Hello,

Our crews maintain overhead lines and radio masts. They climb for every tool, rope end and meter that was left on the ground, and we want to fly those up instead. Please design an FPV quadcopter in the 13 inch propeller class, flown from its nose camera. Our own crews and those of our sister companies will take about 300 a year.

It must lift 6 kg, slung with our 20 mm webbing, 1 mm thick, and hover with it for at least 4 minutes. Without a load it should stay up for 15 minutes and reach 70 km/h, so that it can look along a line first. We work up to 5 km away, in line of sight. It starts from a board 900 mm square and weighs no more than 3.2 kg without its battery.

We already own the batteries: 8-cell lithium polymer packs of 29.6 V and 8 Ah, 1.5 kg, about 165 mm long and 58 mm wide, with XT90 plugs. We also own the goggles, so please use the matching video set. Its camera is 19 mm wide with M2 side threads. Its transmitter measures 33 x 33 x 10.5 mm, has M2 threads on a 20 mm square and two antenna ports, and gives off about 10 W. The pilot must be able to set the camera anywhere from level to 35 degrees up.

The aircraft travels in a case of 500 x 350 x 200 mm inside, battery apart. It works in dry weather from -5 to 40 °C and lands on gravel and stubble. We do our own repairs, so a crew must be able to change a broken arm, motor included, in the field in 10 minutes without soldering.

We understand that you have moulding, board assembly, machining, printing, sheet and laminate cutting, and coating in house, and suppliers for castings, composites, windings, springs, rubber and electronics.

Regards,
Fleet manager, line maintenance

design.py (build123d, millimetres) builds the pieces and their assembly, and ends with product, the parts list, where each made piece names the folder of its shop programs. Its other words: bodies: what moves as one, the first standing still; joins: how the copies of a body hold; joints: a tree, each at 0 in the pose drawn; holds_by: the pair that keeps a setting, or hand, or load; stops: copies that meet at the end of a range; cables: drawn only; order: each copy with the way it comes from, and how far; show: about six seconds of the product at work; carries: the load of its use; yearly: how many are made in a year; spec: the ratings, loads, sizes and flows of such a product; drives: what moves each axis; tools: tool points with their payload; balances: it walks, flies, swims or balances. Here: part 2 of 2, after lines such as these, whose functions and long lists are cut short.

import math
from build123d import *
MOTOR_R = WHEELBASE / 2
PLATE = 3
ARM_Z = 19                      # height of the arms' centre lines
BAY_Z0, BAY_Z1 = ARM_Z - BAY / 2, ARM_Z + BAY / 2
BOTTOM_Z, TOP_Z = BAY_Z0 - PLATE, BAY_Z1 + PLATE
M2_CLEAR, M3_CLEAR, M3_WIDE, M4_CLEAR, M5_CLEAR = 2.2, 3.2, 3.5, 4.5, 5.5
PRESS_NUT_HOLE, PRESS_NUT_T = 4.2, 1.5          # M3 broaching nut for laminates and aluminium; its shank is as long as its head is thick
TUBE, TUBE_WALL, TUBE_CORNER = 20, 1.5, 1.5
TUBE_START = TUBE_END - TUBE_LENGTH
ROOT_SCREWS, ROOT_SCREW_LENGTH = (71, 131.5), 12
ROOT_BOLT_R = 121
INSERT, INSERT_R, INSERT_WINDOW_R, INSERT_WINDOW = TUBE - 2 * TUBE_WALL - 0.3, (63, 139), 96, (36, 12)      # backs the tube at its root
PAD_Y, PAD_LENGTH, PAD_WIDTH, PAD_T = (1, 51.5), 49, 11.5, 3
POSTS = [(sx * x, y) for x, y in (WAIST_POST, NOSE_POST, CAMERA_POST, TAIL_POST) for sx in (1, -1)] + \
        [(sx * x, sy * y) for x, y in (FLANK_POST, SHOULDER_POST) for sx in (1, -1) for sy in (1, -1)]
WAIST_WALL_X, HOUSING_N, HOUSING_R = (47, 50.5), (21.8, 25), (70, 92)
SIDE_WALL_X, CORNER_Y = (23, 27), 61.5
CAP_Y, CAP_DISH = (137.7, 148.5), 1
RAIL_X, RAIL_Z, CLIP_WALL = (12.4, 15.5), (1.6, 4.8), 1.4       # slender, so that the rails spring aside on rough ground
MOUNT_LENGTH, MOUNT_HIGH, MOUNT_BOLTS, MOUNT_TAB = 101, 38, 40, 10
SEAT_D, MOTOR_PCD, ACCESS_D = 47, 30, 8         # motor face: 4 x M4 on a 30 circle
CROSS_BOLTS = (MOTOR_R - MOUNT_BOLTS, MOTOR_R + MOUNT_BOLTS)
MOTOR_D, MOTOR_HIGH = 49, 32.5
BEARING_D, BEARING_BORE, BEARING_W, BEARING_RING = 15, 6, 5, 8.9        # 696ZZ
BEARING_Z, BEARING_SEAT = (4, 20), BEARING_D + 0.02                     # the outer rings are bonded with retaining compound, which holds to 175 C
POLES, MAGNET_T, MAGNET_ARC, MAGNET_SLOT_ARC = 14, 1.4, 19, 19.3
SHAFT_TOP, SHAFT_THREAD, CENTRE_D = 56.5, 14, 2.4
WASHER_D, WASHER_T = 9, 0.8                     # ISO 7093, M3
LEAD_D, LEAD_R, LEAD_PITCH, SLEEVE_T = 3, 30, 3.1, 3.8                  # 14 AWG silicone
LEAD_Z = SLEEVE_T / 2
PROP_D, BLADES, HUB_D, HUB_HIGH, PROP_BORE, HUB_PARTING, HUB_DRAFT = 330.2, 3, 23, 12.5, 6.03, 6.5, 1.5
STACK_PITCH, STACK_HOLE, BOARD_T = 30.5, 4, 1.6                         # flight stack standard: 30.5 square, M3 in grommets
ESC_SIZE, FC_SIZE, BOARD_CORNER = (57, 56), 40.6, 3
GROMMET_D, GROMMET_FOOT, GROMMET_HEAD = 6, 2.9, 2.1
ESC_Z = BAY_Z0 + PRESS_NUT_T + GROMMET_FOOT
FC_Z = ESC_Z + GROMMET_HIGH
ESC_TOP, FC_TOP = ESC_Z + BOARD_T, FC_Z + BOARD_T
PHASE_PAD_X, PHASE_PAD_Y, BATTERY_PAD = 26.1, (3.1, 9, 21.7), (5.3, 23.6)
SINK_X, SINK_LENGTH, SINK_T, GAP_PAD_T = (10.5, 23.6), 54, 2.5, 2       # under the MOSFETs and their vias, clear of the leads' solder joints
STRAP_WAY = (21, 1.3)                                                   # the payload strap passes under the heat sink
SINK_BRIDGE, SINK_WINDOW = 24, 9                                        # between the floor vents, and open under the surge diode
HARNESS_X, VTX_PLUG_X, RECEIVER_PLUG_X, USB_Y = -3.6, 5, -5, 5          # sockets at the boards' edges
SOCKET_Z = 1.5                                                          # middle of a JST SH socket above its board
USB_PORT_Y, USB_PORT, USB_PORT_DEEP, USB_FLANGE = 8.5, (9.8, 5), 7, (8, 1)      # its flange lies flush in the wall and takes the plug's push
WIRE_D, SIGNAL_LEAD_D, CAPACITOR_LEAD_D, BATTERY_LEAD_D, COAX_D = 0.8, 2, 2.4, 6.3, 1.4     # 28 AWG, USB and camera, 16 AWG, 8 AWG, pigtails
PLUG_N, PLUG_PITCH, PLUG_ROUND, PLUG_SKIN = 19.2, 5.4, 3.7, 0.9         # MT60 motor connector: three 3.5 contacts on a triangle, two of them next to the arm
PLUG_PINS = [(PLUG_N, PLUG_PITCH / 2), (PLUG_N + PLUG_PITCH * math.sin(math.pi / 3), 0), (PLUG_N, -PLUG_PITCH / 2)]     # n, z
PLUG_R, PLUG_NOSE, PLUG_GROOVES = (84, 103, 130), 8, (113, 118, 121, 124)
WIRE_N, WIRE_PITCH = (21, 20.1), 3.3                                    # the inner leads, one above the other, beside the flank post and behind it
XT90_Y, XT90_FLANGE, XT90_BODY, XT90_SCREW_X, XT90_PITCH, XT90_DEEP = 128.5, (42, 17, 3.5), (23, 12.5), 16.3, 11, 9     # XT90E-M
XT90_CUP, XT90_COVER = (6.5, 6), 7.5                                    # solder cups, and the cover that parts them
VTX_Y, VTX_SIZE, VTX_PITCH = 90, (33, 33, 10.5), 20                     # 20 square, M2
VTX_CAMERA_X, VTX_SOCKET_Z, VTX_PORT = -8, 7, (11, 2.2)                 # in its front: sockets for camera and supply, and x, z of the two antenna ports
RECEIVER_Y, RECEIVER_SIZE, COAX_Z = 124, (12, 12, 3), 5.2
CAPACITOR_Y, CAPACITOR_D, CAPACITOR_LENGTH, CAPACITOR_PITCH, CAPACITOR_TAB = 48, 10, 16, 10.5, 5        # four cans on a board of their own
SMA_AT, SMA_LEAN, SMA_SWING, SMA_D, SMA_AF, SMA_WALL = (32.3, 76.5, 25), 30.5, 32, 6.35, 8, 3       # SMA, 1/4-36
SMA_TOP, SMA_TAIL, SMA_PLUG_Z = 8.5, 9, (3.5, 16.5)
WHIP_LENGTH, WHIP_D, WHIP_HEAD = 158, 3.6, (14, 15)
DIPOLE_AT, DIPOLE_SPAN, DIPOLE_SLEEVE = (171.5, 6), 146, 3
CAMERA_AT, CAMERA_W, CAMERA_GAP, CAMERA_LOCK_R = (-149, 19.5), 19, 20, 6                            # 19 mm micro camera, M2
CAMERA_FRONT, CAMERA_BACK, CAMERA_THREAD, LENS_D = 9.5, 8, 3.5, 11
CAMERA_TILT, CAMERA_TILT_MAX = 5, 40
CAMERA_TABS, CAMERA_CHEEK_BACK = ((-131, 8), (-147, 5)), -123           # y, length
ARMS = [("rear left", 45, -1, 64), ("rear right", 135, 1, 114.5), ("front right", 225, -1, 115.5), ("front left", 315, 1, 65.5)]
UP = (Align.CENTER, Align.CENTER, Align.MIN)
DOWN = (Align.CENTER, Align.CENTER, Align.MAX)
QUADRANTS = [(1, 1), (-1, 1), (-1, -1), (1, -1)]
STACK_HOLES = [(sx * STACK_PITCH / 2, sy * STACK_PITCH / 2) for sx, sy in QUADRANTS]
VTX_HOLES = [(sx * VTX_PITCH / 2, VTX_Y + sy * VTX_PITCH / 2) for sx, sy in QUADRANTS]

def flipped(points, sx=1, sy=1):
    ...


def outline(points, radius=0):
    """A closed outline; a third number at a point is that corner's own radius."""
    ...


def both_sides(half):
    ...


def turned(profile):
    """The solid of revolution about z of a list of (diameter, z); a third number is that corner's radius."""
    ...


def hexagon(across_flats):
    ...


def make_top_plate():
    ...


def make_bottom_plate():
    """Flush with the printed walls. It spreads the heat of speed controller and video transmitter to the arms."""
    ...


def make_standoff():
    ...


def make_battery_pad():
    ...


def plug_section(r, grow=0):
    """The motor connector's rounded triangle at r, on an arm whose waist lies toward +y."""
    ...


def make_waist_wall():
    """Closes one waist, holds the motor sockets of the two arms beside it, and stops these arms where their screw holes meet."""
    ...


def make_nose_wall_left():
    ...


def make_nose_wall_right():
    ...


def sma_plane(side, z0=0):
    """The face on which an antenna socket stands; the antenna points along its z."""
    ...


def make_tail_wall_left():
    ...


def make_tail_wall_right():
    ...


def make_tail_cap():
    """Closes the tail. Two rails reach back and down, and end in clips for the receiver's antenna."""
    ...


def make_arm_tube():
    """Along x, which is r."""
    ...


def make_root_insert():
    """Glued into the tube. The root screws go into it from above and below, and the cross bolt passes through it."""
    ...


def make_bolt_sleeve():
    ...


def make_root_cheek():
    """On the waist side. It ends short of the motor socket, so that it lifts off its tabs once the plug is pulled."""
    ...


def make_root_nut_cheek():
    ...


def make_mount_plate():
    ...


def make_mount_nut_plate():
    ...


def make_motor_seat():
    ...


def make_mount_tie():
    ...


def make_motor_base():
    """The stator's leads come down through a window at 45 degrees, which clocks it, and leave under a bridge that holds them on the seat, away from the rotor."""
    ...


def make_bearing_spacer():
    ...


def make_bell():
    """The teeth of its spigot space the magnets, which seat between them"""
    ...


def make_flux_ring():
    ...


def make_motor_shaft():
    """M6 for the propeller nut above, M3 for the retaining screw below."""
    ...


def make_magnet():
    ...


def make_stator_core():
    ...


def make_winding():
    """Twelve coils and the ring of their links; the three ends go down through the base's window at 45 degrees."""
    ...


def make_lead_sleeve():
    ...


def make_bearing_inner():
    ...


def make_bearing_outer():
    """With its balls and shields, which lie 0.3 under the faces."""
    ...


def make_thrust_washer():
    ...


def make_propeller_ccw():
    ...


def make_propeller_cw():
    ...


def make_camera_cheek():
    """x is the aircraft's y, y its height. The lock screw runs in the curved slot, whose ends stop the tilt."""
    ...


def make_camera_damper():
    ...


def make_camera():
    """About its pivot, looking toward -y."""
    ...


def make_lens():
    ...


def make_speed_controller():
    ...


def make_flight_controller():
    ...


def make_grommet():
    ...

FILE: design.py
def sink_outline():
    """Of the heat sink's left wing, and of its pad; the stack's nuts locate it."""
    x0, x1 = SINK_X
    with BuildSketch() as sketch:
        with Locations(((x0 + x1) / 2, 0)):
            RectangleRounded(x1 - x0, SINK_LENGTH, 1.5)
        with Locations((STACK_PITCH / 2, 0)), GridLocations(1, STACK_PITCH, 1, 2):
            Circle(GROMMET_D / 2 + 0.1, mode=Mode.SUBTRACT)
    return sketch.sketch


def make_heat_sink():
    """Two wings lead the speed controller's heat into the bottom plate. The bridge between them keeps the strap off the board"""
    wing, between = sink_outline(), 2 * SINK_X[0]
    with BuildPart() as part:
        with BuildSketch():
            with PolarLocations(0, 2):
                add(wing)
            Rectangle(between, SINK_BRIDGE)
            RectangleRounded(between, SINK_WINDOW, 1.5, mode=Mode.SUBTRACT)
        extrude(amount=SINK_T)
        Box(ESC_SIZE[0], *STRAP_WAY, align=UP, mode=Mode.SUBTRACT)
    return part.part


def make_thermal_pad():
    """Soft insulating gap pad, 5 W/m K; the MOSFETs and shunts sink into it"""
    shape = sink_outline()
    with BuildPart() as part:
        extrude(shape, GAP_PAD_T)
    return part.part


def make_motor_socket():
    """With the cover over its solder cups, like the plug."""
    shell, mouth = plug_section(PLUG_R[0]), plug_section(PLUG_R[1], -PLUG_SKIN)
    with BuildPart() as part:
        extrude(shell, PLUG_R[1] - PLUG_R[0])
        chamfer(part.faces().filter_by(Plane.YZ).edges(), 0.4)
        extrude(mouth, -PLUG_NOSE, mode=Mode.SUBTRACT)
    return part.part


def make_motor_plug():
    """The first groove is the seam of its cover, the others are for the fingers."""
    shell, nose = plug_section(PLUG_R[1]), plug_section(PLUG_R[1], -PLUG_SKIN)
    grooves = [plug_section(r, 1) - plug_section(r, -0.3) for r in PLUG_GROOVES]
    with BuildPart() as part:
        extrude(shell, PLUG_R[2] - PLUG_R[1])
        chamfer(part.faces().filter_by(Plane.YZ).edges(), 0.4)
        extrude(nose, -PLUG_NOSE)
        for groove in grooves:
            extrude(groove, 0.3, both=True, mode=Mode.SUBTRACT)
    return part.part


def make_battery_socket():
    """z = 0 on the top plate. Its mouth is keyed by two slanting corners."""
    length, width, high = XT90_FLANGE
    x, y = XT90_BODY[0] / 2 - 1, XT90_BODY[1] / 2 - 1
    mouth = outline([(-x, -y), (x - 3, -y), (x, -y + 3), (x, y - 3), (x - 3, y), (-x, y)], 1)
    with BuildPart() as part:
        with BuildSketch():
            RectangleRounded(length, width, 2.5)
        extrude(amount=high)
        with BuildSketch():
            RectangleRounded(*XT90_BODY, 2)
        extrude(amount=-XT90_DEEP - XT90_COVER)
        with Locations((0, XT90_CUP[0] / 2 + 0.2, -XT90_DEEP)), GridLocations(XT90_PITCH, 1, 2, 1):
            Box(XT90_CUP[0] + 0.4, XT90_BODY[1], XT90_CUP[0] + 0.2, align=(Align.CENTER, Align.MAX, Align.MAX), mode=Mode.SUBTRACT)
        extrude(Plane.XY.offset(2 - XT90_DEEP) * mouth, XT90_DEEP + high, mode=Mode.SUBTRACT)
        with Locations((0, 0, high)):
            with GridLocations(2 * XT90_SCREW_X, 1, 2, 1):
                CounterBoreHole(M3_CLEAR / 2, 3.2, high - 2)
            with GridLocations(XT90_PITCH, 1, 2, 1):
                Hole(4.5 / 2)
    return part.part


def make_battery_pin():
    d, length = XT90_CUP
    return turned([(0, -XT90_DEEP - length), (d, -XT90_DEEP - length), (d, -XT90_DEEP), (4.5, -XT90_DEEP), (4.5, 1.5), (3, 2.5), (0, 2.5)])


def make_video_transmitter():
    """A finned case whose flat foot lies on the bottom plate in thermal paste. Each antenna has a U.FL port of its own"""
    width, length, high = VTX_SIZE
    with BuildPart() as part:
        with BuildSketch():
            RectangleRounded(width, length, 2)
        extrude(amount=high)
        with Locations((0, 0, high)), GridLocations(2.4, 1, 11, 1):
            Box(1.2, length, 1.5, align=DOWN, mode=Mode.SUBTRACT)
        with GridLocations(VTX_PITCH, VTX_PITCH, 2, 2):
            Cylinder(2 / 2, 4, align=UP, mode=Mode.SUBTRACT)
        with Locations(Plane.XZ.offset(length / 2)):
            with Locations((VTX_PLUG_X, VTX_SOCKET_Z), (VTX_CAMERA_X, VTX_SOCKET_Z)):
                Box(7, 2.6, 3, align=DOWN, mode=Mode.SUBTRACT)
            with Locations(VTX_PORT, *flipped([VTX_PORT], sx=-1)):
                Cylinder(1.2, 1.5, align=DOWN, mode=Mode.SUBTRACT)
    return part.part


def make_receiver():
    width, length, high = RECEIVER_SIZE
    with BuildPart() as part:
        Box(width, length, high - 1.2, align=UP)
        with Locations((0, -1.5, 0)):
            Box(width - 4, length - 5, high, align=UP)
        with Locations((0, length / 2 - 1.8, 0)):
            Cylinder(1.2, high, align=UP)       # U.FL
    return part.part


def make_usb_port():
    """The socket of a USB-C extension, its mouth at x = 0; the JST SH plug of its lead passes through the wall's slot. USB-C: 8.34 x 2.56, 6.2 deep."""
    with BuildPart() as part:
        with BuildSketch(Plane.YZ):
            RectangleRounded(*USB_PORT, 1.5)
        extrude(amount=-USB_PORT_DEEP)
        with BuildSketch(Plane.YZ):
            RectangleRounded(USB_PORT[0], USB_FLANGE[0], 1.5)
        extrude(amount=-USB_FLANGE[1])
        with BuildSketch(Plane.YZ):
            SlotOverall(8.34, 2.56)
            Rectangle(6.7, 0.7, mode=Mode.SUBTRACT)
        extrude(amount=-6.2, mode=Mode.SUBTRACT)
    return part.part


def make_capacitor():
    """A capacitor pack: four cans on a board that is insulated underneath, with a tab in front for its two leads."""
    d, length, side = CAPACITOR_D, CAPACITOR_LENGTH, 2 * CAPACITOR_PITCH + 1
    can = turned([(0, 0), (d - 1, 0), (d, 0.5), (d, 2), (d - 1, 3), (d, 4), (d, length - 0.5), (d - 1, length), (0, length)])
    with BuildPart() as part:
        with BuildSketch(), Locations((0, -CAPACITOR_TAB / 2)):
            RectangleRounded(side, side + CAPACITOR_TAB, 2)
        extrude(amount=BOARD_T)
        with Locations((0, 0, BOARD_T)), GridLocations(CAPACITOR_PITCH, CAPACITOR_PITCH, 2, 2):
            add(can)
    return part.part


def make_antenna_socket():
    barrel = turned([(0, -SMA_TAIL), (3.5, -SMA_TAIL), (3.5, -SMA_WALL), (SMA_D, -SMA_WALL), (SMA_D, SMA_TOP), (0, SMA_TOP)])
    flange = Plane.XY.offset(-SMA_WALL) * hexagon(SMA_AF)
    with BuildPart() as part:
        add(barrel)
        extrude(flange, -2)
    return part.part


def make_antenna_nut():
    flats = hexagon(SMA_AF)
    with BuildPart() as part:
        extrude(flats, 2)
        Hole(SMA_D / 2)
    return part.part


def make_antenna_plug():
    z0, z1 = SMA_PLUG_Z
    barrel = turned([(0, z0), (7.6, z0), (7.6, z0 + 9), (6, z0 + 9), (6, z1), (0, z1)])
    flats = Plane.XY.offset(z0 + 2.5) * hexagon(SMA_AF)
    with BuildPart() as part:
        add(barrel)
        extrude(flats, 5.5)
        Cylinder(SMA_D / 2, SMA_TOP, align=UP, mode=Mode.SUBTRACT)
    return part.part


def make_antenna_whip():
    z, (d, high), top = SMA_PLUG_Z[1], WHIP_HEAD, WHIP_LENGTH
    return turned([(0, z), (6.4, z), (6.2, z + 9), (WHIP_D, z + 26), (WHIP_D, top - high - 4), (5.5, top - high - 2), (d - 2, top - high), (d, top - high + 1.5), (d, top - 1.5), (d - 2.5, top), (0, top)])


def make_dipole():
    """The receiver's T antenna, along x."""
    tip = DIPOLE_SPAN / 2
    half = [(DIPOLE_SLEEVE, 18), (1.3, 19.5), (1.3, tip - 11.5), (2.8, tip - 10.5), (2.8, tip - 0.8), (1.4, tip), (0, tip)]
    rod = turned(flipped(half, sy=-1)[::-1] + half)
    body = outline(both_sides([(2.5, -5), (RAIL_X[0] - 0.3, -1.6), (RAIL_X[0] - 0.3, 1.6), (3, 3)]), 0.6)
    with BuildPart() as part:
        add(rod, rotation=(0, 90, 0))
        extrude(body, 2, both=True)
    return part.part


# ---------------------------------------------------------------- standard screws and nuts
def screw(d, length, head, key, key_depth):
    """head: (diameter, z) from the bearing face up."""
    blank = turned([(0, -length), (0.76 * d, -length), (d, -length + 0.12 * d), (d, 0), *head, (0, head[-1][1])])
    socket = Plane.XY.offset(head[-1][1]) * hexagon(key)
    with BuildPart() as part:
        add(blank)
        extrude(socket, -key_depth, mode=Mode.SUBTRACT)
    return part.part


def make_button_screw(d, length):
    """ISO 7380"""
    across_head, high, key = {3: (5.7, 1.65, 2), 4: (7.6, 2.2, 2.5)}[d]
    return screw(d, length, [(across_head, 0), (across_head, 0.15 * high), (0.91 * across_head, 0.4 * high), (0.7 * across_head, 0.76 * high), (0.44 * across_head, high)], key, 0.65 * high)


def make_cap_screw(d, length):
    """ISO 4762"""
    across_head, key = {2: (3.8, 1.5), 3: (5.5, 2.5), 4: (7, 3)}[d]
    return screw(d, length, [(across_head, 0), (across_head, 0.9 * d), (0.9 * across_head, d)], key, 0.55 * d)


def make_low_screw(d, length):
    """Ultra-low head, 1.5 high."""
    across_head, key = {4: (8, 2.5), 5: (9, 3)}[d]
    return screw(d, length, [(across_head, 0), (across_head, 1.1), (across_head - 0.8, 1.5)], key, 0.5 * d)


def nut(d, flats, high, collar=None, flange=None):
    corner = flats / math.cos(math.pi / 6)
    c = 0.14 * high
    envelope = turned([(d, 0), (flats, 0), (corner, c), (corner, high - c), (flats, high), (d, high)])
    extras = [turned([(d, high), (0.94 * flats, high), (0.94 * flats, collar - 0.6), (0.8 * flats, collar), (d, collar)])] if collar else []
    extras += [turned([(d, 0), (flange, 0), (flange, 1), (flats, 2), (d, 2)])] if flange else []
    prism = hexagon(flats)
    with BuildPart() as part:
        extrude(prism, high)
        add(envelope, mode=Mode.INTERSECT)
        for extra in extras:
            add(extra)
    return part.part


def make_lock_nut():
    return nut(3, 5.5, 2.4, collar=4)


def make_propeller_nut():
    return nut(6, 10, 6.7, collar=9.1, flange=14.2)


def make_press_nut():
    """The knurl of its shank, 4.7 across, cuts into the plate; it is drawn at the hole's size"""
    return turned([(3, -PRESS_NUT_T), (PRESS_NUT_HOLE, -PRESS_NUT_T), (PRESS_NUT_HOLE, 0), (5.6, 0), (5.6, PRESS_NUT_T), (3, PRESS_NUT_T)])


# ---------------------------------------------------------------- places
FLIP = Rot(180, 0, 0)
ARM_AT = [Pos(0, 0, ARM_Z) * Rot(0, 0, angle) for _, angle, _, _ in ARMS]
WAIST = [side for _, _, side, _ in ARMS]
MOUNT_AT = [place * Pos(MOTOR_R, 0) for place in ARM_AT]
MOTOR_AT = [place * Pos(0, 0, TUBE / 2 + PLATE) * Rot(0, 0, 90 if side > 0 else 180) for place, side in zip(MOUNT_AT, WAIST)]      # the leads leave inward, on the waist side
ROTOR_AT = [Pos(place.position) * Rot(0, 0, arm[3]) for place, arm in zip(MOTOR_AT, ARMS)]
PROP_AT = [place * Pos(0, 0, MOTOR_HIGH) for place in ROTOR_AT]
CAMERA = Pos(0, *CAMERA_AT) * Rot(-CAMERA_TILT, 0, 0)
CAMERA_SCREWS = [CAMERA * Pos(side * (CAMERA_GAP / 2 + PLATE), 0, z) * Rot(0, 90 * side, 0) for side in (1, -1) for z in (0, -CAMERA_LOCK_R)]
SMA = [sma_plane(side).location for side in (1, -1)]
XT90 = Pos(0, XT90_Y, TOP_Z)
PLUG_AT = [place * Rot(90 - 90 * side, 0, 0) for place, side in zip(ARM_AT, WAIST)]


def beside(side, n):
    """On an arm's flank, n from its centre, with z pointing away from the arm and y upright."""
    return Pos(0, side * n, 0) * Rot(-90 * side, 0, 0)


def upright_plate(side):
    """A plate drawn in x and y, stood against that flank of the tube."""
    return Pos(0, side * (TUBE + PLATE) / 2 + PLATE / 2, 0) * Rot(90, 0, 0)


def sideways(x):
    """A plate drawn in x and y, stood in the aircraft's y and z from x on."""
    return Plane.YZ.offset(x).location


if __name__ == "__main__":
    outside = TUBE / 2 + PLATE
    standoff, pad, waist_wall, tube = make_standoff(), make_battery_pad(), make_waist_wall(), make_arm_tube()
    insert, bolt_sleeve, cheek, nut_cheek = make_root_insert(), make_bolt_sleeve(), make_root_cheek(), make_root_nut_cheek()
    side_plate, nut_plate, seat, tie = make_mount_plate(), make_mount_nut_plate(), make_motor_seat(), make_mount_tie()
    base, bell, ring, shaft, magnet = make_motor_base(), make_bell(), make_flux_ring(), make_motor_shaft(), make_magnet()
    core, winding, lead_sleeve, thrust_washer = make_stator_core(), make_winding(), make_lead_sleeve(), make_thrust_washer()
    inner, outer, ccw, cw, prop_nut = make_bearing_inner(), make_bearing_outer(), make_propeller_ccw(), make_propeller_cw(), make_propeller_nut()
    camera_cheek, damper, grommet, socket, plug, pin = make_camera_cheek(), make_camera_damper(), make_grommet(), make_motor_socket(), make_motor_plug(), make_battery_pin()
    spacer, thermal_pad = make_bearing_spacer(), make_thermal_pad()
    sma_socket, sma_nut, sma_plug, whip = make_antenna_socket(), make_antenna_nut(), make_antenna_plug(), make_antenna_whip()
    m3x6, m3x8, m3x10, m3x22, m3x30 = (make_button_screw(3, length) for length in (6, 8, 10, 22, 30))
    m2x6, m3x28, m4x8, m4x10 = make_cap_screw(2, 6), make_cap_screw(3, 28), make_low_screw(4, 8), make_cap_screw(4, 10)
    root_screw, lock_nut, press_nut = make_low_screw(5, ROOT_SCREW_LENGTH), make_lock_nut(), make_press_nut()

    assembly = Compound(children=[
        Pos(0, 0, BOTTOM_Z) * make_bottom_plate(),  # Bottom plate-1
        Pos(0, 0, BAY_Z1) * make_top_plate(),  # Top plate-1
        *[Pos(x, y, BAY_Z0) * standoff for x, y in POSTS],  # Standoff
        *[Pos(x, y, BOTTOM_Z) * FLIP * m3x8 for x, y in POSTS],  # Plate screw
        *[Pos(x, y, TOP_Z) * m3x8 for x, y in POSTS],  # Plate screw
        *[Rot(0, 0, turn) * Pos(0, y, TOP_Z) * pad for turn in (0, 180) for y in PAD_Y],  # Battery pad
        *[Pos(0, 0, BAY_Z0) * Rot(0, 0, turn) * waist_wall for turn in (0, 180)],  # Waist wall
        Pos(0, 0, BAY_Z0) * make_nose_wall_left(),  # Nose wall left-1
        Pos(0, 0, BAY_Z0) * make_nose_wall_right(),  # Nose wall right-1
        Pos(0, 0, BAY_Z0) * make_tail_wall_left(),  # Tail wall left-1
        Pos(0, 0, BAY_Z0) * make_tail_wall_right(),  # Tail wall right-1
        Pos(0, 0, BAY_Z0) * make_tail_cap(),  # Tail cap-1

        *[place * tube for place in ARM_AT],  # Arm tube
        *[place * insert for place in ARM_AT],  # Root insert
        *[place * Pos(r, 0) * beside(1, -TUBE / 2) * bolt_sleeve for place in ARM_AT for r in CROSS_BOLTS],  # Bolt sleeve
        *[place * Pos(r, 0, -outside) * FLIP * root_screw for place in ARM_AT for r in ROOT_SCREWS],  # Root screw
        *[place * Pos(r, 0, outside) * root_screw for place in ARM_AT for r in ROOT_SCREWS],  # Root screw
        *[place * upright_plate(side) * cheek for place, side in zip(ARM_AT, WAIST)],  # Root cheek
        *[place * upright_plate(-side) * nut_cheek for place, side in zip(ARM_AT, WAIST)],  # Root nut cheek
        *[place * Pos(ROOT_BOLT_R, 0) * beside(side, outside) * m3x30 for place, side in zip(ARM_AT, WAIST)],  # Root bolt
        *[place * Pos(ROOT_BOLT_R, 0) * beside(-side, outside) * press_nut for place, side in zip(ARM_AT, WAIST)],  # Root nut
        *[place * upright_plate(-side) * side_plate for place, side in zip(MOUNT_AT, WAIST)],  # Mount plate
        *[place * upright_plate(side) * nut_plate for place, side in zip(MOUNT_AT, WAIST)],  # Mount nut plate
        *[place * Pos(0, 0, TUBE / 2) * seat for place in MOUNT_AT],  # Motor seat
        *[place * Pos(0, 0, -outside) * tie for place in MOUNT_AT],  # Mount tie
        *[place * Pos(x * MOUNT_BOLTS, 0) * beside(-side, outside) * m3x28 for place, side in zip(MOUNT_AT, WAIST) for x in (-1, 1)],  # Mount bolt
        *[place * Pos(x * MOUNT_BOLTS, 0) * beside(side, outside) * press_nut for place, side in zip(MOUNT_AT, WAIST) for x in (-1, 1)],  # Mount nut
        *[place * Pos(x * MOTOR_PCD / 2, 0, TUBE / 2 - TUBE_WALL) * FLIP * m4x10 for place in MOUNT_AT for x in (-1, 1)],  # Long motor screw
        *[place * Pos(0, y * MOTOR_PCD / 2, TUBE / 2) * FLIP * m4x8 for place in MOUNT_AT for y in (-1, 1)],  # Short motor screw

        *[place * base for place in MOTOR_AT],  # Motor base
        *[place * core for place in MOTOR_AT],  # Stator core
        *[place * winding for place in MOTOR_AT],  # Stator winding
        *[place * lead_sleeve for place in MOTOR_AT],  # Lead sleeve
        *[place * Pos(0, 0, z) * outer for place in MOTOR_AT for z in BEARING_Z],  # Bearing outer ring
        *[place * Pos(0, 0, z) * inner for place in ROTOR_AT for z in BEARING_Z],  # Bearing inner ring
        *[place * Pos(0, 0, BEARING_Z[0] + BEARING_W) * spacer for place in ROTOR_AT],  # Bearing spacer

        *[place * bell for place in ROTOR_AT],  # Rotor bell
        *[place * ring for place in ROTOR_AT],  # Rotor flux ring
        *[place * Rot(0, 0, 360 * k / POLES) * magnet for place in ROTOR_AT for k in range(POLES)],  # Rotor magnet
        *[place * shaft for place in ROTOR_AT],  # Motor shaft
        *[place * Pos(0, 0, BEARING_Z[0] - WASHER_T) * thrust_washer for place in ROTOR_AT],  # Thrust washer
        *[place * Pos(0, 0, BEARING_Z[0] - WASHER_T) * FLIP * m3x6 for place in ROTOR_AT],  # Shaft screw
        *[place * ccw for place in PROP_AT[0::2]],  # Propeller CCW
        *[place * cw for place in PROP_AT[1::2]],  # Propeller CW
        *[place * Pos(0, 0, HUB_HIGH) * prop_nut for place in PROP_AT],  # Propeller nut

        *[sideways(x) * camera_cheek for x in (CAMERA_GAP / 2, -CAMERA_GAP / 2 - PLATE)],  # Camera cheek
        CAMERA * make_camera(),  # Camera-1
        CAMERA * make_lens(),  # Camera lens-1
        *[CAMERA * sideways(x) * damper for x in (CAMERA_W / 2, -CAMERA_GAP / 2)],  # Camera damper
        *[place * m2x6 for place in CAMERA_SCREWS],  # Camera screw

        *[Pos(x, y, BOTTOM_Z) * FLIP * m3x22 for x, y in STACK_HOLES],  # Stack screw
        *[Pos(x, y, BAY_Z0) * press_nut for x, y in STACK_HOLES],  # Stack nut
        *[Pos(x, y, z - GROMMET_FOOT) * grommet for z in (ESC_Z, FC_Z) for x, y in STACK_HOLES],  # Grommet
        Pos(0, 0, BAY_Z0) * make_heat_sink(),  # Heat sink-1
        *[Pos(0, 0, BAY_Z0 + SINK_T) * Rot(0, 0, turn) * thermal_pad for turn in (0, 180)],  # Thermal pad
        Pos(0, 0, ESC_Z) * make_speed_controller(),  # Speed controller-1
        Pos(0, 0, FC_Z) * make_flight_controller(),  # Flight controller-1
        *[Pos(x, y, FC_Z + BOARD_T + GROMMET_HEAD) * lock_nut for x, y in STACK_HOLES],  # Lock nut
        Pos(0, CAPACITOR_Y, BAY_Z0) * make_capacitor(),  # Capacitor-1
        Pos(WAIST_WALL_X[1], USB_PORT_Y, FC_TOP + SOCKET_Z) * make_usb_port(),  # USB port-1
        Pos(0, VTX_Y, BAY_Z0) * make_video_transmitter(),  # Video transmitter-1
        *[Pos(x, y, BOTTOM_Z) * FLIP * m2x6 for x, y in VTX_HOLES],  # Transmitter screw
        Pos(0, RECEIVER_Y, BAY_Z0) * make_receiver(),  # Receiver-1
        Pos(0, *DIPOLE_AT) * make_dipole(),  # Receiver antenna-1
        XT90 * make_battery_socket(),  # Battery socket-1
        *[XT90 * Pos(side * XT90_PITCH / 2, 0) * pin for side in (1, -1)],  # Battery socket pin
        *[XT90 * Pos(side * XT90_SCREW_X, 0, 2) * m3x10 for side in (1, -1)],  # Socket screw
        *[XT90 * Pos(side * XT90_SCREW_X, 0, -PLATE) * FLIP * Rot(0, 0, 30) * lock_nut for side in (1, -1)],  # Lock nut
        *[place * socket for place in PLUG_AT],  # Motor socket
        *[place * plug for place in PLUG_AT],  # Motor plug
        *[place * sma_socket for place in SMA],  # Antenna socket
        *[place * sma_nut for place in SMA],  # Antenna nut
        *[place * sma_plug for place in SMA],  # Antenna plug
        *[place * whip for place in SMA],  # Video antenna
    ])


# ---------------------------------------------------------------- product
def copies(name, first, count=1):
    return [f"{name}-{first + k}" for k in range(count)]


def of_arm(k, name, each=1):
    """The copies of a piece that belong to arm k."""
    return copies(name, k * each + 1, each)


def point(place, x=0, y=0, z=0):
    return [round(v, 2) for v in (place * Pos(x, y, z)).position]


def way(place, x=0, y=0, z=0):
    return [round(v, 4) for v in ((place * Pos(x, y, z)).position - place.position).normalized()]


def thread(male, d, pitch, start, end):
    return {"male": male, "d": d, "pitch": pitch, "from": list(start), "to": list(end)}


def put(names, direction=(0, 0, 1), travel=40):
    return {"put": names, "from": list(direction), "travel": travel}


ABOVE, BELOW, FORWARD, BACK = (0, 0, 1), (0, 0, -1), (0, -1, 0), (0, 1, 0)
PROPELLERS = ["Propeller CCW-1", "Propeller CW-1", "Propeller CCW-2", "Propeller CW-2"]
ROTORS = [f"{arm[0]} rotor" for arm in ARMS]
WALL_OF_ARM = [0 if sx > 0 else 1 for sx, _ in QUADRANTS]


def arm_steps(k):
    """Motor, then arm, built aside."""
    one = lambda name: of_arm(k, name)
    waist, other = way(ARM_AT[k], y=WAIST[k]), way(ARM_AT[k], y=-WAIST[k])
    lower, upper = zip(of_arm(k, "Bearing outer ring", 2), of_arm(k, "Bearing inner ring", 2))
    return [
        {"group": f"bell {k + 1}", "steps": [       # once its glue has set, the bell is balanced with dabs of putty, which are not drawn
            {"put": one("Rotor bell")}, put(one("Motor shaft"), BELOW, 60), put(one("Rotor flux ring"), BELOW), put(of_arm(k, "Rotor magnet", POLES), BELOW)]},
        {"group": f"motor {k + 1}", "steps": [
            {"put": one("Motor base")}, put(list(lower), BELOW), put(one("Bearing spacer")), put(list(upper)), put(one("Stator core") + one("Stator winding")),
            put(one("Lead sleeve"), BELOW), put([f"@bell {k + 1}"]), put(one("Thrust washer"), BELOW), put(one("Shaft screw"), BELOW)]},
        {"group": f"nut plate {k + 1}", "steps": [{"put": one("Mount nut plate")}, put(of_arm(k, "Mount nut", 2), waist)]},
        {"group": f"nut cheek {k + 1}", "steps": [{"put": one("Root nut cheek")}, put(one("Root nut"), other)]},
        {"group": f"arm {k + 1}", "steps": [
            {"put": one("Arm tube")}, put(one("Root insert"), way(ARM_AT[k], x=-1), 100), put(of_arm(k, "Bolt sleeve", 2), waist), put(one("Motor seat")), put([f"@motor {k + 1}"]),
            put(of_arm(k, "Long motor screw", 2) + of_arm(k, "Short motor screw", 2), BELOW), put(one("Mount tie"), BELOW),
            put([f"@nut plate {k + 1}"], waist), put(one("Mount plate"), other), put(of_arm(k, "Mount bolt", 2), other)]}]


def root_steps(k):
    """Cheeks, cross bolt and motor plug, once the arm is screwed between the body plates."""
    waist, other = way(ARM_AT[k], y=WAIST[k]), way(ARM_AT[k], y=-WAIST[k])
    return [put([f"@nut cheek {k + 1}"], other, 15), put(of_arm(k, "Root cheek"), waist, 25), put(of_arm(k, "Root bolt"), waist),
            put(of_arm(k, "Motor plug"), way(ARM_AT[k], x=1), 30)]


def arm_joins(k):
    one = lambda name: of_arm(k, name)[0]
    return [*[[s, one("Arm tube"), "glue"] for s in of_arm(k, "Root insert") + of_arm(k, "Bolt sleeve", 2)],
            *[[n, one("Mount nut plate"), "press"] for n in of_arm(k, "Mount nut", 2)], [one("Root nut"), one("Root nut cheek"), "press"],
            *[[b, one("Motor base"), "glue"] for b in of_arm(k, "Bearing outer ring", 2) + of_arm(k, "Stator core") + of_arm(k, "Lead sleeve")],
            [one("Motor shaft"), one("Rotor bell"), "press"], [one("Rotor flux ring"), one("Rotor bell"), "glue"],
            *[[m, one("Rotor flux ring"), "glue"] for m in of_arm(k, "Rotor magnet", POLES)],
            [one("Motor socket"), f"Waist wall-{WALL_OF_ARM[k] + 1}", "glue"]]


def locked_screws():
    """Each screw that goes into metal with no nylon insert or patch, and what it goes into."""
    pairs = [(f"Plate screw-{k + 1}", f"Standoff-{k % len(POSTS) + 1}") for k in range(2 * len(POSTS))]
    pairs += [(name, "Video transmitter-1") for name in copies("Transmitter screw", 1, 4)]
    for name, into, count in (("Shaft screw", "Motor shaft", 4), ("Mount bolt", "Mount nut", 8), ("Stack screw", "Stack nut", 4)):
        pairs += zip(copies(name, 1, count), copies(into, 1, count))
    for k in range(4):
        pairs += [(name, f"Motor base-{k + 1}") for name in of_arm(k, "Long motor screw", 2) + of_arm(k, "Short motor screw", 2)]
    return pairs


def cable(d, finish, *through):
    return {"d": d, "finish": finish, "through": [[p[2] if len(p) > 2 else "frame", list(p[0]), list(p[1])] for p in through]}


def motor_cables(k):
    """Three leads from the motor along the arm to its plug, and three from the socket to the speed controller."""
    place, side, (sx, sy) = ARM_AT[k], WAIST[k], QUADRANTS[k]
    at = lambda r, n, z, dr=-1, dn=0, dz=0: (point(place, r, side * n, z), way(place, dr, side * dn, dz))
    leads = []
    for step, pin, pad_y in zip((1, 0, -1), PLUG_PINS, PHASE_PAD_Y):
        out, aside, z = LEAD_R / math.sqrt(2), -step * LEAD_PITCH / math.sqrt(2), step * WIRE_PITCH
        leads.append(cable(LEAD_D, "black rubber", at(MOTOR_R - out + aside, out + aside, TUBE / 2 + PLATE + LEAD_Z, dn=1),
                           at(MOTOR_R - MOUNT_BOLTS - 2, out + 4.5 + aside, 8 + 2.6 * step, dn=-0.15, dz=-0.4),
                           at(215, TUBE / 2 + 3, z - 1), at(175, TUBE / 2 + 3, z - 1), at(PLUG_R[2], *pin)))
        pad = (sx * (PHASE_PAD_X - 1), sy * pad_y, ESC_TOP + LEAD_D / 2 + 0.2)
        leads.append(cable(LEAD_D, "black rubber", at(PLUG_R[0], *pin), *[at(HOUSING_R[0] + 3.5, WIRE_N[0], z)] * abs(step), at(HOUSING_R[0] - 4, WIRE_N[1], z),
                           at(TUBE_START - 2, WIRE_N[1] - 1.8 + step / 2, z, dn=-0.25 + 0.1 * step), (pad, (-sx, -sy * pad_y / PHASE_PAD_Y[1] ** 2, 0))))
    return leads


def side_cables(s):
    """What runs on the left (s = 1) or right of the bay: battery lead, capacitor lead and antenna pigtail. The battery leads bow outward, which leaves slack to raise the lid."""
    bow, sma, colour = s * (CAPACITOR_PITCH + BATTERY_LEAD_D / 2 + 1), SMA[s < 0], "red rubber" if s > 0 else "black rubber"
    pin_x, pin_z, over_vtx = s * XT90_PITCH / 2, TOP_Z - XT90_DEEP - XT90_CUP[0] / 2 - 0.25, BAY_Z0 + VTX_SIZE[2] + BATTERY_LEAD_D / 2 + 0.3
    front, back, pad_z = VTX_Y - VTX_SIZE[1] / 2, VTX_Y + VTX_SIZE[1] / 2, ESC_TOP + BATTERY_LEAD_D / 2 + 0.3
    tab, inner_x, way_y = CAPACITOR_Y - CAPACITOR_PITCH - CAPACITOR_TAB / 2, s * (BATTERY_PAD[0] - 2.2), CORNER_Y + 6.5
    return [cable(BATTERY_LEAD_D, colour, ((pin_x, XT90_Y - XT90_CUP[0] / 2, pin_z), FORWARD), ((pin_x, back - 2, over_vtx), FORWARD), ((bow, front - 2, over_vtx), FORWARD),
                  ((bow, CAPACITOR_Y - 5, pad_z + 0.5), FORWARD), ((s * (BATTERY_PAD[0] + 1.5), BATTERY_PAD[1] + 0.5, pad_z), (-0.8 * s, -1, 0))),
            cable(CAPACITOR_LEAD_D, colour, ((inner_x, tab, BAY_Z0 + BOARD_T + CAPACITOR_LEAD_D / 2), (0, -1, 1)), ((inner_x, BATTERY_PAD[1] + 1.5, ESC_TOP + CAPACITOR_LEAD_D / 2 + 0.6), FORWARD)),
            cable(COAX_D, "#8a6b4a plastic", ((s * VTX_PORT[0], front, BAY_Z0 + VTX_PORT[1]), (0.2 * s, -1, 0)), ((s * (VTX_PORT[0] + 7), way_y, BAY_Z0 + VTX_PORT[1]), (s, 0, 0)),
                  ((s * (SIDE_WALL_X[0] - 0.5), way_y, BAY_Z0 + VTX_PORT[1]), (s, 0, 0)), (point(sma, z=-SMA_TAIL), way(sma, z=1)))]


def signal_cables():
    """Stack harness, leads of transmitter and receiver, camera lead with slack for the tilt, USB extension, and the receiver's coaxial lead."""
    low, high, front = ESC_TOP + SOCKET_Z, FC_TOP + SOCKET_Z, -ESC_SIZE[1] / 2
    over, pack_y = BAY_Z1 - 1.2, (CAPACITOR_Y - CAPACITOR_PITCH, CAPACITOR_Y + CAPACITOR_PITCH)        # above the capacitors
    vtx_y, vtx_z = VTX_Y - VTX_SIZE[1] / 2, BAY_Z0 + VTX_SOCKET_Z
    wires = [cable(WIRE_D, f"{colour} rubber", ((x, front, low), FORWARD), ((x, front - (high - low) / 2, (low + high) / 2), ABOVE), ((x, front, high), BACK), ((x, -FC_SIZE / 2, high), BACK))
             for pole, colour in enumerate(("red", "red", "black", "black", "white", "yellow", "green", "blue", "grey")) for x in [HARNESS_X + pole - 4]]
    wires += [cable(WIRE_D, f"{colour} rubber", ((x, vtx_y, vtx_z), FORWARD), ((x, pack_y[1], over), FORWARD), ((x, pack_y[0], over), FORWARD), ((x, FC_SIZE / 2, high), FORWARD))
              for pole, colour in enumerate(("red", "red", "black", "black", "yellow", "white")) for x in [VTX_PLUG_X + 2.5 - pole]]
    wires += [cable(WIRE_D, f"{colour} rubber", ((x, RECEIVER_Y - RECEIVER_SIZE[1] / 2 + 0.5, BAY_Z0 + 2), ABOVE), ((x, VTX_Y + VTX_SIZE[1] / 2, ARM_Z + 2), FORWARD),
                    ((x, pack_y[1], over), FORWARD), ((RECEIVER_PLUG_X + 1.5 + x, pack_y[0], over), FORWARD), ((RECEIVER_PLUG_X + x, FC_SIZE / 2, high), FORWARD))
              for pole, colour in enumerate(("red", "black", "yellow", "white")) for x in [1.5 - pole]]
    return [*wires,
            cable(SIGNAL_LEAD_D, "black rubber", (point(CAMERA, 0, CAMERA_BACK, 3), way(CAMERA, y=1), "camera"), ((0, CAMERA_CHEEK_BACK + 8, BAY_Z0 + 5), BACK),
                  ((VTX_CAMERA_X - 1, front - 8, high + 3), BACK), ((VTX_CAMERA_X - 1, FC_SIZE / 2, high + 3), BACK), ((VTX_CAMERA_X - 1, pack_y[0], over), BACK),
                  ((VTX_CAMERA_X - 1, pack_y[1] - 3, over), BACK), ((VTX_CAMERA_X, vtx_y, vtx_z), (0, 1, -0.3))),
            cable(SIGNAL_LEAD_D, "black rubber", ((FC_SIZE / 2, USB_Y, high), (1, 0, 0)), ((WAIST_WALL_X[1] - USB_PORT_DEEP, USB_PORT_Y, high), (1, 0, 0))),
            cable(1.1, "black rubber", ((0, RECEIVER_Y + RECEIVER_SIZE[1] / 2 - 1.8, BAY_Z0 + 3.6), BACK), ((0, CAP_Y[0], BAY_Z0 + COAX_Z), BACK), ((0, CAP_Y[1] - 3, BAY_Z0 + COAX_Z), BACK),
                  ((0, DIPOLE_AT[0] - 5, DIPOLE_AT[1] + 2.4), (0, 1, -0.35)))]


CARBON, MATT, PRINTED, ANODISED = "#2c2e33 plastic", "#2c2e33 anodised", "#1f2024 plastic", "#16171a anodised"
STATOR = "wound stator 4214, 12 slots, 380 rpm/V, 48 mOhm, 60 A 1760 W, with three 14 AWG leads"
MOTOR_CONNECTOR, XT90E = "MT60 three-pole motor connector pair, 3.5 mm contacts, 30 A, 60 A peak", "XT90E-M panel socket with cover, 90 A"
CAMERA_UNIT, WHIP = "digital FPV micro camera 19 mm, 2.1 mm lens, brass M2 inserts, fed through its coaxial lead", "5.8 GHz video antenna 150 mm with SMA plug"
SMA_THREAD = (SMA_D, 0.706)


def made(folder, material, finish, **more):
    return {"folder": folder, "material": material, "finish": finish, **more}


def bought(name, finish, material, grams, **more):
    return {"bought": name, "finish": finish, "material": material, "grams": grams, **more}


def press_nut_in(finish):
    return bought("broaching press nut KF2-M3, knurled shank", finish, "steel", 0.3, threads=[thread(False, 3, 0.5, (0, 0, -PRESS_NUT_T), (0, 0, PRESS_NUT_T))])


product = {
    "name": "13 inch FPV quadcopter",
    "yearly": 300,
    "pieces": {
        **{name: made(name.lower().replace(" ", "_"), "phenolic laminate", CARBON) for name in (
            "Root cheek", "Root nut cheek", "Mount plate", "Mount nut plate", "Camera cheek")},
        **{name: made(name.lower().replace(" ", "_"), "aluminium 6061-T6", MATT) for name in ("Bottom plate", "Top plate", "Arm tube")},
        **{name: made(name.lower().replace(" ", "_"), "PETG", PRINTED) for name in (
            "Waist wall", "Nose wall left", "Nose wall right", "Tail wall left", "Tail wall right", "Tail cap")},
        "Standoff": made("standoff", "aluminium 6061-T6", ANODISED),
        "Motor seat": made("motor_seat", "aluminium 6061-T6", ANODISED),
        "Mount tie": made("mount_tie", "aluminium 6061-T6", ANODISED),
        "Root insert": made("root_insert", "aluminium 6061-T6", ANODISED, threads=[
            thread(False, 5, 0.8, (r, 0, z), (r, 0, 0)) for r in ROOT_SCREWS for z in (INSERT / 2, -INSERT / 2)]),
        "Bolt sleeve": made("bolt_sleeve", "aluminium 6061-T6", ANODISED),
        "Heat sink": made("heat_sink", "aluminium 6061-T6", ANODISED),
        "Thermal pad": made("thermal_pad", "silicone", "#8d949c rubber"),
        "Battery pad": made("battery_pad", "rubber", "#34363a rubber"),
        "Camera damper": made("camera_damper", "silicone", "black rubber"),
        "Motor base": made("motor_base", "aluminium 6061-T6", ANODISED),
        "Bearing spacer": made("bearing_spacer", "aluminium 6061-T6", "aluminium"),
        "Rotor bell": made("rotor_bell", "aluminium 7075-T6", ANODISED),
        "Rotor flux ring": made("flux_ring", "mild steel S235", "#121316 paint"),
        "Motor shaft": made("motor_shaft", "stainless steel 420", "stainless steel", threads=[thread(True, 6, 1, (0, 0, SHAFT_TOP), (0, 0, SHAFT_TOP - SHAFT_THREAD))]),
        "Propeller CCW": made("propeller_ccw", "PA6-GF30", "#2a2d32 plastic"),
        "Propeller CW": made("propeller_cw", "PA6-GF30", "#2a2d32 plastic"),
        "Speed controller": made("speed_controller", "FR4", "black plastic"),
        "Flight controller": made("flight_controller", "FR4", "black plastic"),
        "Stator core": bought(STATOR, "#2f4a3a paint", "electrical steel", 69),
        "Stator winding": bought(STATOR, "#4a2614 paint", "copper", 76),
        "Lead sleeve": bought("heat-shrink sleeve 8 mm, shrunk over the three leads", "black plastic", "PVC", 1.5),
        "Rotor magnet": bought("arc magnet N45SH 14 x 7.5 x 1.4, nickel plated", "nickel", "neodymium", 1.1),
        "Bearing outer ring": {"bought": "BEARING 696"},
        "Bearing inner ring": {"bought": "BEARING 696"},
        "Thrust washer": bought("ISO 7093 washer 3.2 x 9 x 0.8", "zinc steel", "steel", 0.4),
        "Shaft screw": {"bought": "ISO7380 M3x6"},
        "Propeller nut": bought("DIN 6926 flanged nylon-insert lock nut M6", "blackened steel", "steel", 3.6, threads=[thread(False, 6, 1, (0, 0, 0), (0, 0, 9.1))]),
        "Plate screw": {"bought": "ISO7380 M3x8", "finish": "stainless steel"},
        "Root screw": bought("ultra-low head socket screw M5x12 with nylon thread lock patch", "stainless steel", "stainless steel", 2.4, threads=[thread(True, 5, 0.8, (0, 0, 0), (0, 0, -ROOT_SCREW_LENGTH))]),
        "Root bolt": bought("button head screw M3x30 with nylon thread lock patch", "stainless steel", "stainless steel", 1.9, threads=[thread(True, 3, 0.5, (0, 0, 0), (0, 0, -30))]),
        "Root nut": press_nut_in("blackened steel"),
        "Mount bolt": {"bought": "ISO4762 M3x28", "finish": "blackened steel"},
        "Mount nut": press_nut_in("zinc steel"),
        "Long motor screw": {"bought": "ISO4762 M4x10", "finish": "blackened steel"},
        "Short motor screw": bought("ultra-low head socket screw M4x8", "blackened steel", "steel", 1.2, threads=[thread(True, 4, 0.7, (0, 0, 0), (0, 0, -8))]),
        "Camera": bought(CAMERA_UNIT, "black plastic", "ABS", 8, threads=[
            thread(False, 2, 0.4, (x * CAMERA_W / 2, 0, z), (x * (CAMERA_W / 2 - CAMERA_THREAD), 0, z)) for x in (1, -1) for z in (0, -CAMERA_LOCK_R)]),
        "Camera lens": bought(CAMERA_UNIT, "#0b0b10 plastic", "glass", 1),
        "Camera screw": bought("socket cap screw M2x6 with nylon thread lock patch", "stainless steel", "stainless steel", 0.3, threads=[thread(True, 2, 0.4, (0, 0, 0), (0, 0, -6))]),
        "Stack screw": {"bought": "ISO7380 M3x22", "finish": "stainless steel"},
        "Stack nut": press_nut_in("zinc steel"),
        "Lock nut": {"bought": "ISO10511 M3"},
        "Grommet": bought("silicone stack grommet M3 x 6.6 for a 4 mm hole", "#3f7fb5 rubber", "silicone", 0.1),
        "Capacitor": bought("capacitor pack for speed controllers, 4 x 330 uF 63 V polymer, 22 A ripple, with sleeved leads", "black plastic", "aluminium", 11),
        "USB port": bought("USB-C extension socket for flight controllers, 5 V, with a 30 mm lead and JST SH plug", "black plastic", "PVC", 0.6),
        "Video transmitter": bought("digital 5.8 GHz video transmitter with two antenna ports, 6 to 25 V, 12 W, 33 x 33 x 10.5", ANODISED, "aluminium", 22, threads=[
            thread(False, 2, 0.4, (x, y - VTX_Y, 0), (x, y - VTX_Y, 4)) for x, y in VTX_HOLES]),
        "Transmitter screw": {"bought": "ISO4762 M2x6"},
        "Receiver": bought("915 MHz control receiver 12 x 12 x 3, 5 V 0.5 W", "#1d3f2c plastic", "FR4", 0.6),
        "Receiver antenna": bought("915 MHz T antenna with U.FL lead", "black plastic", "TPE", 3),
        "Battery socket": bought(XT90E, PRINTED, "PA6", 7),
        "Battery socket pin": bought(XT90E, "gold", "brass", 3),
        "Socket screw": {"bought": "ISO7380 M3x10", "finish": "stainless steel"},
        "Motor socket": bought(MOTOR_CONNECTOR, "#f2c414 plastic", "PA6", 6),
        "Motor plug": bought(MOTOR_CONNECTOR, "#f2c414 plastic", "PA6", 6),
        "Antenna socket": bought("SMA bulkhead socket on U.FL pigtail", "gold", "brass", 3, threads=[thread(True, *SMA_THREAD, (0, 0, SMA_TOP), (0, 0, -SMA_WALL))]),
        "Antenna nut": bought("SMA bulkhead nut 1/4-36", "gold", "brass", 0.4, threads=[thread(False, *SMA_THREAD, (0, 0, 0), (0, 0, 2))]),
        "Antenna plug": bought(WHIP, "gold", "brass", 3, threads=[thread(False, *SMA_THREAD, (0, 0, SMA_PLUG_Z[0]), (0, 0, SMA_TOP))]),
        "Video antenna": bought(WHIP, PRINTED, "PC-ABS", 9),
    },
    "bodies": {
        "frame": ["Bottom plate-1"],
        **{rotor: [PROPELLERS[k], *of_arm(k, "Rotor magnet", POLES), *of_arm(k, "Bearing inner ring", 2),
                   *[f"{name}-{k + 1}" for name in ("Rotor bell", "Rotor flux ring", "Motor shaft", "Bearing spacer", "Thrust washer", "Shaft screw", "Propeller nut")]] for k, rotor in enumerate(ROTORS)},
        "camera": ["Camera-1", "Camera lens-1", *copies("Camera damper", 1, 2), *copies("Camera screw", 1, 4)],
    },
    "joins": [
        *[join for k in range(4) for join in arm_joins(k)],
        *[[name, into, "glue"] for name, into in locked_screws()],          # medium-strength thread locker, which a key undoes
        *[[name, "Bottom plate-1", "press"] for name in copies("Stack nut", 1, 4)],
        *[[pad, "Top plate-1", "glue"] for pad in copies("Battery pad", 1, 4)], ["Receiver-1", "Bottom plate-1", "glue"],       # self-adhesive backing and foam tape
        *[[pin, "Battery socket-1", "press"] for pin in copies("Battery socket pin", 1, 2)],        # the pins are moulded into the socket as it is sold
        ["Heat sink-1", "Bottom plate-1", "glue"],      # thermally conductive epoxy
        ["Capacitor-1", "Bottom plate-1", "glue"],      # a bead of silicone on each side
        ["USB port-1", "Waist wall-1", "glue"], ["Receiver antenna-1", "Tail cap-1", "snap"],
    ],
    "joints": [
        *[{"name": rotor, "type": "hinge", "on": "frame", "moves": rotor, "at": point(MOTOR_AT[k]), "axis": [0, 0, -WAIST[k]]} for k, rotor in enumerate(ROTORS)],
        # The camera's screws are eased to tilt it, and squeeze the dampers against the cheeks to hold it.
        {"name": "camera tilt", "type": "hinge", "on": "frame", "moves": "camera", "at": [0, *CAMERA_AT], "axis": [-1, 0, 0],
         "range": [-CAMERA_TILT, CAMERA_TILT_MAX - CAMERA_TILT], "holds_by": ["Camera damper-1", "Camera cheek-1"]},
    ],
    "stops": [{"joint": "camera tilt", "at": at, "between": ["Camera screw-2", "Camera cheek-1"]} for at in (-CAMERA_TILT, CAMERA_TILT_MAX - CAMERA_TILT)],
    # Direct drive at 0.025 N m/A: 60 A peak, an estimated 40 A steady; 11,250 rpm unloaded on 29.6 V. A hover with pack and full payload takes about 0.6 N m.
    "drives": [{"joint": rotor, "by": [f"Stator core-{k + 1}", f"Rotor flux ring-{k + 1}"], "rated": 1.0, "peak": 1.5, "speed": 11250 * 6} for k, rotor in enumerate(ROTORS)],
    "tools": [{"on": "Bottom plate-1", "at": [0, 0, BOTTOM_Z], "payload_kg": 6}],
    "balances": True,
    # Rails
    #   VBAT  29.6 V (33.6 full): 8-cell pack > XT90 > two 8 AWG leads > speed controller with shunt, capacitor pack and surge diode; 74 A in a hover with
    #     full payload. The flight controller reads volts and amps, and throttles back to 90 A after a burst of 2 s: 27 A a phase, within the plugs' 30 A.
    #     It disarms above 260 A. The pack is not part of the kit, and no fuse lies in the motors' path
    #   10 V, 0.6 A and 3.3 V, 0.1 A: converter and regulator on the speed controller, for its four gate drivers and four microcontrollers
    #   9 V, 2 A: converter on the flight controller (VBAT through a 2 A fuse and the stack harness), for the video transmitter, which feeds the camera
    #   5 V, 2 A and 3.3 V, 0.6 A: converter and regulator on the flight controller, for receiver, processor, gyro, barometer and log
    # Loads and sensors
    #   each motor, 60 A peak: DRV8300, gate resistors and six 100 A MOSFETs > three 14 AWG leads > motor connector > three leads along the arm; the same leads sense its
    #     back-EMF and brake it, so it has no encoder and no brake. Its throttle is one of M1 to M4 in the stack harness
    #   pack current: 0.25 mOhm in the return > sense tracks from its pads > amplifier, 12.5 mV/A > ninth wire of the stack harness
    #   camera: coaxial lead > video transmitter, 1.4 A: six-wire lead with doubled supply and return and serial port 2, and a pigtail from each port to its antenna
    #   receiver: four-wire lead > serial port 1, and a coaxial lead to the T antenna; gyro and barometer sit on the flight controller
    #   stop: the handset's arming switch or the loss of its signal cuts all four drives; pulling the XT90 isolates the aircraft
    # Heat: the speed controller's 19 W in a loaded hover and the transmitter's 10 W go into the bottom plate, and from it into the arms under the rotors
    # The plugs on the signal leads are not drawn, and each lead ends at its socket's mouth
    "cables": [*[lead for k in range(4) for lead in motor_cables(k)], *side_cables(1), *side_cables(-1), *signal_cables()],
    "order": [
        *[step for k in range(4) for step in arm_steps(k)],
        {"group": "speed controller", "steps": [{"put": ["Speed controller-1"]}, put(copies("Grommet", 1, 4))]},
        {"group": "flight controller", "steps": [{"put": ["Flight controller-1"]}, put(copies("Grommet", 5, 4))]},
        {"group": "camera", "steps": [
            {"put": ["Camera-1", "Camera lens-1"]}, *[step for k, x in enumerate((1, -1)) for step in (
                put([f"Camera damper-{k + 1}"], (x, 0, 0)), put([f"Camera cheek-{k + 1}"], (x, 0, 0)), put(copies("Camera screw", 2 * k + 1, 2), (x, 0, 0)))]]},
        *[{"group": f"tail wall {side}", "steps": [{"put": [f"Tail wall {side}-1"]}, put([f"Antenna socket-{k + 1}"], way(SMA[k], z=-1)), put([f"Antenna nut-{k + 1}"], way(SMA[k], z=1))]}
          for k, side in enumerate(("left", "right"))],
        {"group": "lid", "steps": [     # its socket comes with both leads soldered and covered
            {"put": ["Top plate-1"]}, put(["Battery socket-1", *copies("Battery socket pin", 1, 2)]), put(copies("Socket screw", 1, 2)), put(copies("Lock nut", 5, 2), BELOW),
            put(copies("Battery pad", 1, 4))]},
        *[{"group": f"waist wall {wall + 1}", "steps": [
            {"put": [f"Waist wall-{wall + 1}"]}, *[put(of_arm(k, "Motor socket"), way(ARM_AT[k], x=1), 20) for k in range(4) if WALL_OF_ARM[k] == wall],
            *[put(["USB port-1"], (1, 0, 0), 15)] * (wall == 0)]} for wall in (0, 1)],
        {"put": ["Bottom plate-1"]},
        put(copies("Stack nut", 1, 4)), put(copies("Stack screw", 1, 4), BELOW), put(copies("Standoff", 1, len(POSTS))), put(copies("Plate screw", 1, len(POSTS)), BELOW),
        put(["Heat sink-1"]), put(copies("Thermal pad", 1, 2)),
        put(["@speed controller"]), put(["@waist wall 1"]), put(["@waist wall 2"]), put(["Capacitor-1"]),        # the power leads are soldered now, with the pads in the open and the lid lying beside
        put(["@flight controller"]), put(copies("Lock nut", 1, 4)), put(["Video transmitter-1", "Receiver-1"]), put(copies("Transmitter screw", 1, 4), BELOW),
        put(["Nose wall left-1", "Nose wall right-1", "Tail cap-1"]), put(["@tail wall left"]), put(["@tail wall right"]), put(["@camera"]), put(["Receiver antenna-1"], BACK, 15),
        put(["@lid"]), put(copies("Plate screw", len(POSTS) + 1, len(POSTS))),
        *[put([f"@arm {k + 1}"], way(ARM_AT[k], x=1), 110) for k in range(4)],       # the arms slide in, and out again for the carton, under the closed lid
        put(copies("Root screw", 1, 8), BELOW), put(copies("Root screw", 9, 8)),
        *[step for k in range(4) for step in root_steps(k)],
        *[put([f"Antenna plug-{k + 1}", f"Video antenna-{k + 1}"], way(SMA[k], z=1)) for k in range(2)],
        put(PROPELLERS), put(copies("Propeller nut", 1, 4)),
    ],
    "show": [
        {"move": {"camera tilt": 25}, "seconds": 1},
        {"move": dict.fromkeys(ROTORS, 360), "seconds": 1.2},
        {"move": dict.fromkeys(ROTORS, 2520), "seconds": 3, "steady": True},
        {"move": {**dict.fromkeys(ROTORS, 2880), "camera tilt": 0}, "seconds": 1.2},
    ],
    "carries": [{"on": ["Bottom plate-1"], "newtons": 59}, {"on": copies("Battery pad", 1, 4), "newtons": 15}],
    "spec": {
        "grams": 2800,
        "volts": 29.6, "watts": 4 * 1760,
        "loads": [{"on": "Motor seat-1", "newtons": 96, "way": ABOVE}],        # twice a rotor's full thrust: 22 N m at the root
        "mates": [["Bottom plate-1", "holes 30.5"], ["Motor seat-1", "PCD 30"]],
    },
}
